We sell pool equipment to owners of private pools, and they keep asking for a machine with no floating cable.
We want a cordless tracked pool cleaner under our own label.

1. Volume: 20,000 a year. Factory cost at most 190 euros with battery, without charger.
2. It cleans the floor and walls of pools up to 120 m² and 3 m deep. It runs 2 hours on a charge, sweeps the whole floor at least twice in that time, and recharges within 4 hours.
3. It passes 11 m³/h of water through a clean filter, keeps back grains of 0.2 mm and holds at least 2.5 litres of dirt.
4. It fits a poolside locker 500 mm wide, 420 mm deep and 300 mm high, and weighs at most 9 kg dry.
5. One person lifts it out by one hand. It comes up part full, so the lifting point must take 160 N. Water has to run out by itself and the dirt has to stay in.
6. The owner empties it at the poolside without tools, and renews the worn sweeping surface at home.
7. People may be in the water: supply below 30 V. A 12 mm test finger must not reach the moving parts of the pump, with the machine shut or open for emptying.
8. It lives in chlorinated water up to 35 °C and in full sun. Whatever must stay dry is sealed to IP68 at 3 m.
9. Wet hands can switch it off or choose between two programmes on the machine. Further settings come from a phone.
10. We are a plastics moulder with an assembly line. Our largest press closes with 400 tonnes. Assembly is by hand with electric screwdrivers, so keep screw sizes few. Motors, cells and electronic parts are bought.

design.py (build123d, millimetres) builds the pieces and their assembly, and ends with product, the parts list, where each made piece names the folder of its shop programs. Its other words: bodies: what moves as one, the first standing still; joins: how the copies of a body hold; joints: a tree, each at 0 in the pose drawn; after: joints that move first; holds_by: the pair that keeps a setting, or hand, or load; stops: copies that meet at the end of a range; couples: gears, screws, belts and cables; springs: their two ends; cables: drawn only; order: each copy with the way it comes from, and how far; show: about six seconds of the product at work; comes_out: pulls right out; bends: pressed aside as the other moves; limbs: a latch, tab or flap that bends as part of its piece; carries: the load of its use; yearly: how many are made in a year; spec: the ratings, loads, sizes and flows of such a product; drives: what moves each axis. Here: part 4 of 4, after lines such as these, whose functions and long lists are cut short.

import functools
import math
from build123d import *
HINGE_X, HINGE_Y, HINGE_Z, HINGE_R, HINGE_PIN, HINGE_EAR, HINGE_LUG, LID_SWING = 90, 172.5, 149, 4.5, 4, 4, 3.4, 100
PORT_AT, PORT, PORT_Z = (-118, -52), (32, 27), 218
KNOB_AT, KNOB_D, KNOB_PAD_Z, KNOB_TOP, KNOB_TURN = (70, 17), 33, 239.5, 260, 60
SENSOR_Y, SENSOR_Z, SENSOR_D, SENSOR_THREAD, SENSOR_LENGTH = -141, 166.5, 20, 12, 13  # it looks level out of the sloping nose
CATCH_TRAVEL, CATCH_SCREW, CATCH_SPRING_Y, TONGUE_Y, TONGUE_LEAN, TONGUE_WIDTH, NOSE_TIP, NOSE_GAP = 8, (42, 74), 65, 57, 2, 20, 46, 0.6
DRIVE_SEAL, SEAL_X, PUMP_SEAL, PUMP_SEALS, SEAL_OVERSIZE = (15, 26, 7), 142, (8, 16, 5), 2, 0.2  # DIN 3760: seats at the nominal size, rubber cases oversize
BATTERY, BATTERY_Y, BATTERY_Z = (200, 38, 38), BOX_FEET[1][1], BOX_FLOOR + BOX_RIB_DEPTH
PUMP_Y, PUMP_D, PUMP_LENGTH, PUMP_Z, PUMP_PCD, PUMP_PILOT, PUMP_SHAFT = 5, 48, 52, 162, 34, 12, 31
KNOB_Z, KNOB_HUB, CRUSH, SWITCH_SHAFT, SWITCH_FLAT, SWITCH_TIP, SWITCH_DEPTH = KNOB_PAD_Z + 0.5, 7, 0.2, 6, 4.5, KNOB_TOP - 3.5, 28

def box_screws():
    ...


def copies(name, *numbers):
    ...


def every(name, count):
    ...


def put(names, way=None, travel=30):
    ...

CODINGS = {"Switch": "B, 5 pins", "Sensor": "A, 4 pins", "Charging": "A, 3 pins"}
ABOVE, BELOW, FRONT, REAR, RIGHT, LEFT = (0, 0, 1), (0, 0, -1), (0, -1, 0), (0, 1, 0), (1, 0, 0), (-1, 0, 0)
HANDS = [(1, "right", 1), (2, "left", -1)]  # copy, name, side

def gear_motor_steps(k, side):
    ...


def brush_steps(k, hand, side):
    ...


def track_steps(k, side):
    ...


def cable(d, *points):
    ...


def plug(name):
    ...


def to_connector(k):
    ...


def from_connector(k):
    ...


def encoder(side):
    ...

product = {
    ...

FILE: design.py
    # The jet of 12 m3/h presses the robot on floor or wall with about 5 N, and the suction under the chassis adds some 2 N.
    # Rails: the pack gives 22.2 V (25.2 V full) at J1 through a 7 A fuse, 2.3 A in use and 5.5 A at the drivers' limits; a step-down converter makes 3.3 V, 0.5 A.
    # Right and left gear motor: 1 A rated, limited to 1.6 A by a DRV8871 each, with the Hall encoder on 3.3 V, by six-core leads to J2 and J3.
    # Pump motor: 1.6 A in use, limited to 2 A by a sensorless DRV10983Z, by a three-core lead to J4. Out of the water its current falls, and the processor stops all motors. No motor has a brake.
    # Mode switch: J5, wakes the converter and so the drivers; at off they all sleep. Wall sensor: 3.3 V at J6. Gyroscope: on the board.
    # Charging socket: 25.2 V, 2 A from the charger to J7, behind a diode, so that its pins are dead in the water. The charger wakes the processor,
    # which stops the motors and closes the charge switch only while the pack's thermistor reads 0 to 45 C.
    # The hood's three leads end in plugs on the box cover, so that the hood comes off with the box shut. All leads to hood and cover lie in loops, so that each can be lifted and unplugged.
    "cables": [
        cable(3, ((0, BATTERY_Y - BATTERY[1] / 2, 58), FRONT), ((0, -31, 78), ABOVE), ((0, -31, 96), ABOVE), ((-11, -23, 108), (-22, 17, 0)), plug("J1")),
        cable(3, encoder(1), ((16, -27, 103), ABOVE), ((31, -21, 118), (1, 0.4, 0)), plug("J2")),
        cable(3, encoder(-1), ((-24, -21, 114), (-1, 0.4, 0.8)), ((-58, -14, 114), (-1, 0, -0.2)), plug("J3")),
        cable(3, ((PUMP_D / 2, PUMP_Y, 116), RIGHT), ((64, 17, 110), RIGHT), ((77, 4, 110), FRONT), ((64, -8, 109), LEFT), ((38, -8, 109), LEFT), plug("J4")),
        cable(4, ((*KNOB_AT, KNOB_PAD_Z - 3 - SWITCH_DEPTH), BELOW), ((88, 24, 191), (1, 0.3, 0)), ((120, 27, 192), RIGHT), ((142, 0, 194), FRONT), ((122, -25, 192), LEFT), ((104, -8, 188), REAR), to_connector(0)),
        cable(4, ((0, SENSOR_Y + SENSOR_LENGTH, SENSOR_Z), REAR), ((-4, -72, 166), REAR), ((-26, -50, 168), LEFT), ((-72, -49, 172), LEFT), ((-92, -29, 180), REAR), ((-94, 4, 198), REAR),
              ((-80, 18, 198), RIGHT), ((-66, 2, 196), FRONT), to_connector(1)),
        cable(4, ((*PORT_AT, PORT_Z - 18), BELOW), ((-126, -34, 180), (-0.4, 1, 0)), ((-138, 18, 180), REAR), ((-121, 38, 184), RIGHT), ((-104, 23, 188), FRONT), to_connector(2)),
        cable(3, from_connector(0), ((104, -8, 119), FRONT), ((102, -38, 123), FRONT), ((84, -54, 124), LEFT), ((58, -52, 124), LEFT), ((44, -34, 125), REAR), ((50, 5, 123), REAR), plug("J5")),
        cable(3, from_connector(1), ((-66, -36, 120), FRONT), ((-82, -54, 122), LEFT), ((-100, -38, 122), REAR), ((-84, 4, 122), (0.3, 1, 0)), plug("J6")),
        cable(3, from_connector(2), ((-88, 4, 112), RIGHT), ((-66, 13, 111), (1, 0.7, 0)), ((-48, 25, 113), RIGHT), ((-36, 13, 114), FRONT), ((-42, -1, 110), (-0.6, -1, -0.4)), plug("J7")),
    ],
    "order": [
        put("Chassis-1"), put("Centre support-1", BELOW, 100), put(every("Support screw", 2), ABOVE, 80),
        {"group": "bottom plate", "steps": [put("Bottom plate-1"), put(every("Drain flap", 2), ABOVE, 35)]},
        put("@bottom plate", BELOW, 50), put(every("Plate screw", 6), BELOW), put(every("Ballast", 2), ABOVE, 150),
        {"group": "motor unit", "steps": [
            put("Motor box-1"), put("Battery-1", ABOVE, 115),
            {"group": "battery clamp", "steps": [put("Battery clamp-1"), put(every("Battery pad", 2), BELOW), put("Main board-1", ABOVE), put(every("Board screw", 4), ABOVE)]},
            put("@battery clamp", ABOVE, 80), put(every("Clamp screw", 2), ABOVE, 85), *gear_motor_steps(1, 1), *gear_motor_steps(2, -1), put("Box gasket-1", ABOVE),
            {"group": "box cover", "steps": [put("Box cover-1"), put(["Pump motor-1", "Pump rotor-1"], BELOW, 65), put(every("Sealing screw", 3), ABOVE, 40), *(put(seal, ABOVE, 35) for seal in every("Pump seal", PUMP_SEALS)),
                                             put(every("Port O-ring", 3), BELOW), put([f"{name} connector-1" for name in CODINGS], BELOW), put(every("Connector nut", 3), ABOVE, 50),
                                             put("Port O-ring-4", ABOVE, 45), put("Relief valve-1", ABOVE, 55), put("Valve nut-1", BELOW)]},
            put("@box cover", ABOVE, 40), put(every("Box screw", len(box_screws()) + 2), ABOVE, 60), put("Propeller-1", ABOVE), put("Propeller screw-1", ABOVE), put("Pump duct-1", ABOVE), put(every("Duct screw", 3), ABOVE, 65),
            put(every("Float", 2), ABOVE, 80), put(every("Float washer", 4), ABOVE, 45), put(every("Float screw", 4), ABOVE, 55)]},
        put("@motor unit", ABOVE, 145), put(every("Foot screw", 4), BELOW, 45),  # they are tightened once the side frames have centred the box
        put([f"{name} plug-1" for name in CODINGS], ABOVE, 85),  # on their leads from the hood, which is held above meanwhile
        {"group": "hood", "steps": [
            {"group": "top insert", "steps": [put("Top insert-1"), put(["Mode switch-1", "Switch shaft-1"], BELOW, 60), put("Switch nut-1", ABOVE), put("Knob-1", ABOVE), put("Grille-1", ABOVE)]},
            put("Top panel-1"), put("Charging socket-1", ABOVE, 55), put("Socket nut-1", BELOW, 45), put("Charging cap-1", ABOVE, 35),
            put("@top insert", ABOVE, 45), put(every("Insert screw", 4), BELOW, 60), put("Handle-1", ABOVE, 55), put(every("Handle screw", 2), BELOW, 55),
            {"group": "front shell", "steps": [put("Front shell-1"), put("Sensor-1", FRONT), put("Sensor nut-1", REAR)]},
            put("@front shell", BELOW, 70), put(every("Panel screw", 6), BELOW, 80)]},
        put("@hood", ABOVE, 80), put(copies("Hood screw", 1, 2), BELOW, 195), put(every("Latch spring", 2), ABOVE, 100), put(copies("Hood screw", 3, 4), ABOVE, 110),
        {"put": ["Front beam-1"], "path": [[0, 0, -12], [0, -70, 0]]}, *brush_steps(*HANDS[0]), *brush_steps(*HANDS[1]), put(every("Beam screw", 2), FRONT),
        *track_steps(1, 1), *track_steps(2, -1),
        {"group": "basket", "steps": [put("Basket-1"), put("Inlet flap-1", ABOVE, 125), put("Flap retainer-1", ABOVE, 125), *(put(mesh, ABOVE, 140) for mesh in every("Long mesh", 2) + every("End mesh", 2)),
                                      {"group": "basket cover", "steps": [put("Basket cover-1"), put(every("Cover mesh", 2) + every("Air mesh", 2), BELOW, 35)]}, put("@basket cover", ABOVE, 35)]},
        put("@basket", ABOVE, 230),
        {"group": "lid", "steps": [put("Rear shell-1"), put("Lid panel-1", ABOVE, 60), put(every("Lid screw", 4), BELOW, 85),
                                   {"group": "catch", "steps": [put("Lid catch-1"), put("Catch spring-1", ABOVE)]}, put("@catch", BELOW, 90), put(every("Catch washer", 2), BELOW, 65), put(every("Catch screw", 2), BELOW, 80)]},
        {"put": ["@lid"], "path": [[0, CATCH_TRAVEL, 0], [0, 0, 120]]}, put("Hinge pin-1", RIGHT, 40), put("Hinge pin-2", LEFT, 40),
    ],
    "show": [
        {"move": {"knob": KNOB_TURN}, "seconds": 0.4},
        {"move": {"right wheel": 200, "left wheel": 200, "propeller": 2520, "inlet valve": 45}, "seconds": 1.8, "steady": True},
        {"move": {"right wheel": 100, "left wheel": 300, "propeller": 3960}, "seconds": 1, "steady": True},
        {"move": {"knob": 0, "inlet valve": 0, "catch": CATCH_TRAVEL}, "seconds": 0.4},
        {"move": {"lid": LID_SWING}, "seconds": 0.8},
        {"move": {"basket": 200}, "seconds": 0.8},
        {"move": {"basket": 0}, "seconds": 0.6},
        {"move": {"lid": 0}, "seconds": 0.6},
        {"move": {"catch": 0}, "seconds": 0.2},
    ],
    "carries": [{"on": ["Handle-1"], "newtons": 160, "way": list(ABOVE)}],  # lifted out full of water
    "spec": {"size": [445, 360, 260], "grams": 8100, "volts": 22.2, "watts": 50, "ip": 68, "run_hours": 2,
             "loads": [*({"joint": f"{hand} wheel", "newton_metres": 5.7} for _, hand, _ in HANDS), {"in": "Motor box-1", "bar": 0.3}]},  # the water presses from outside
}
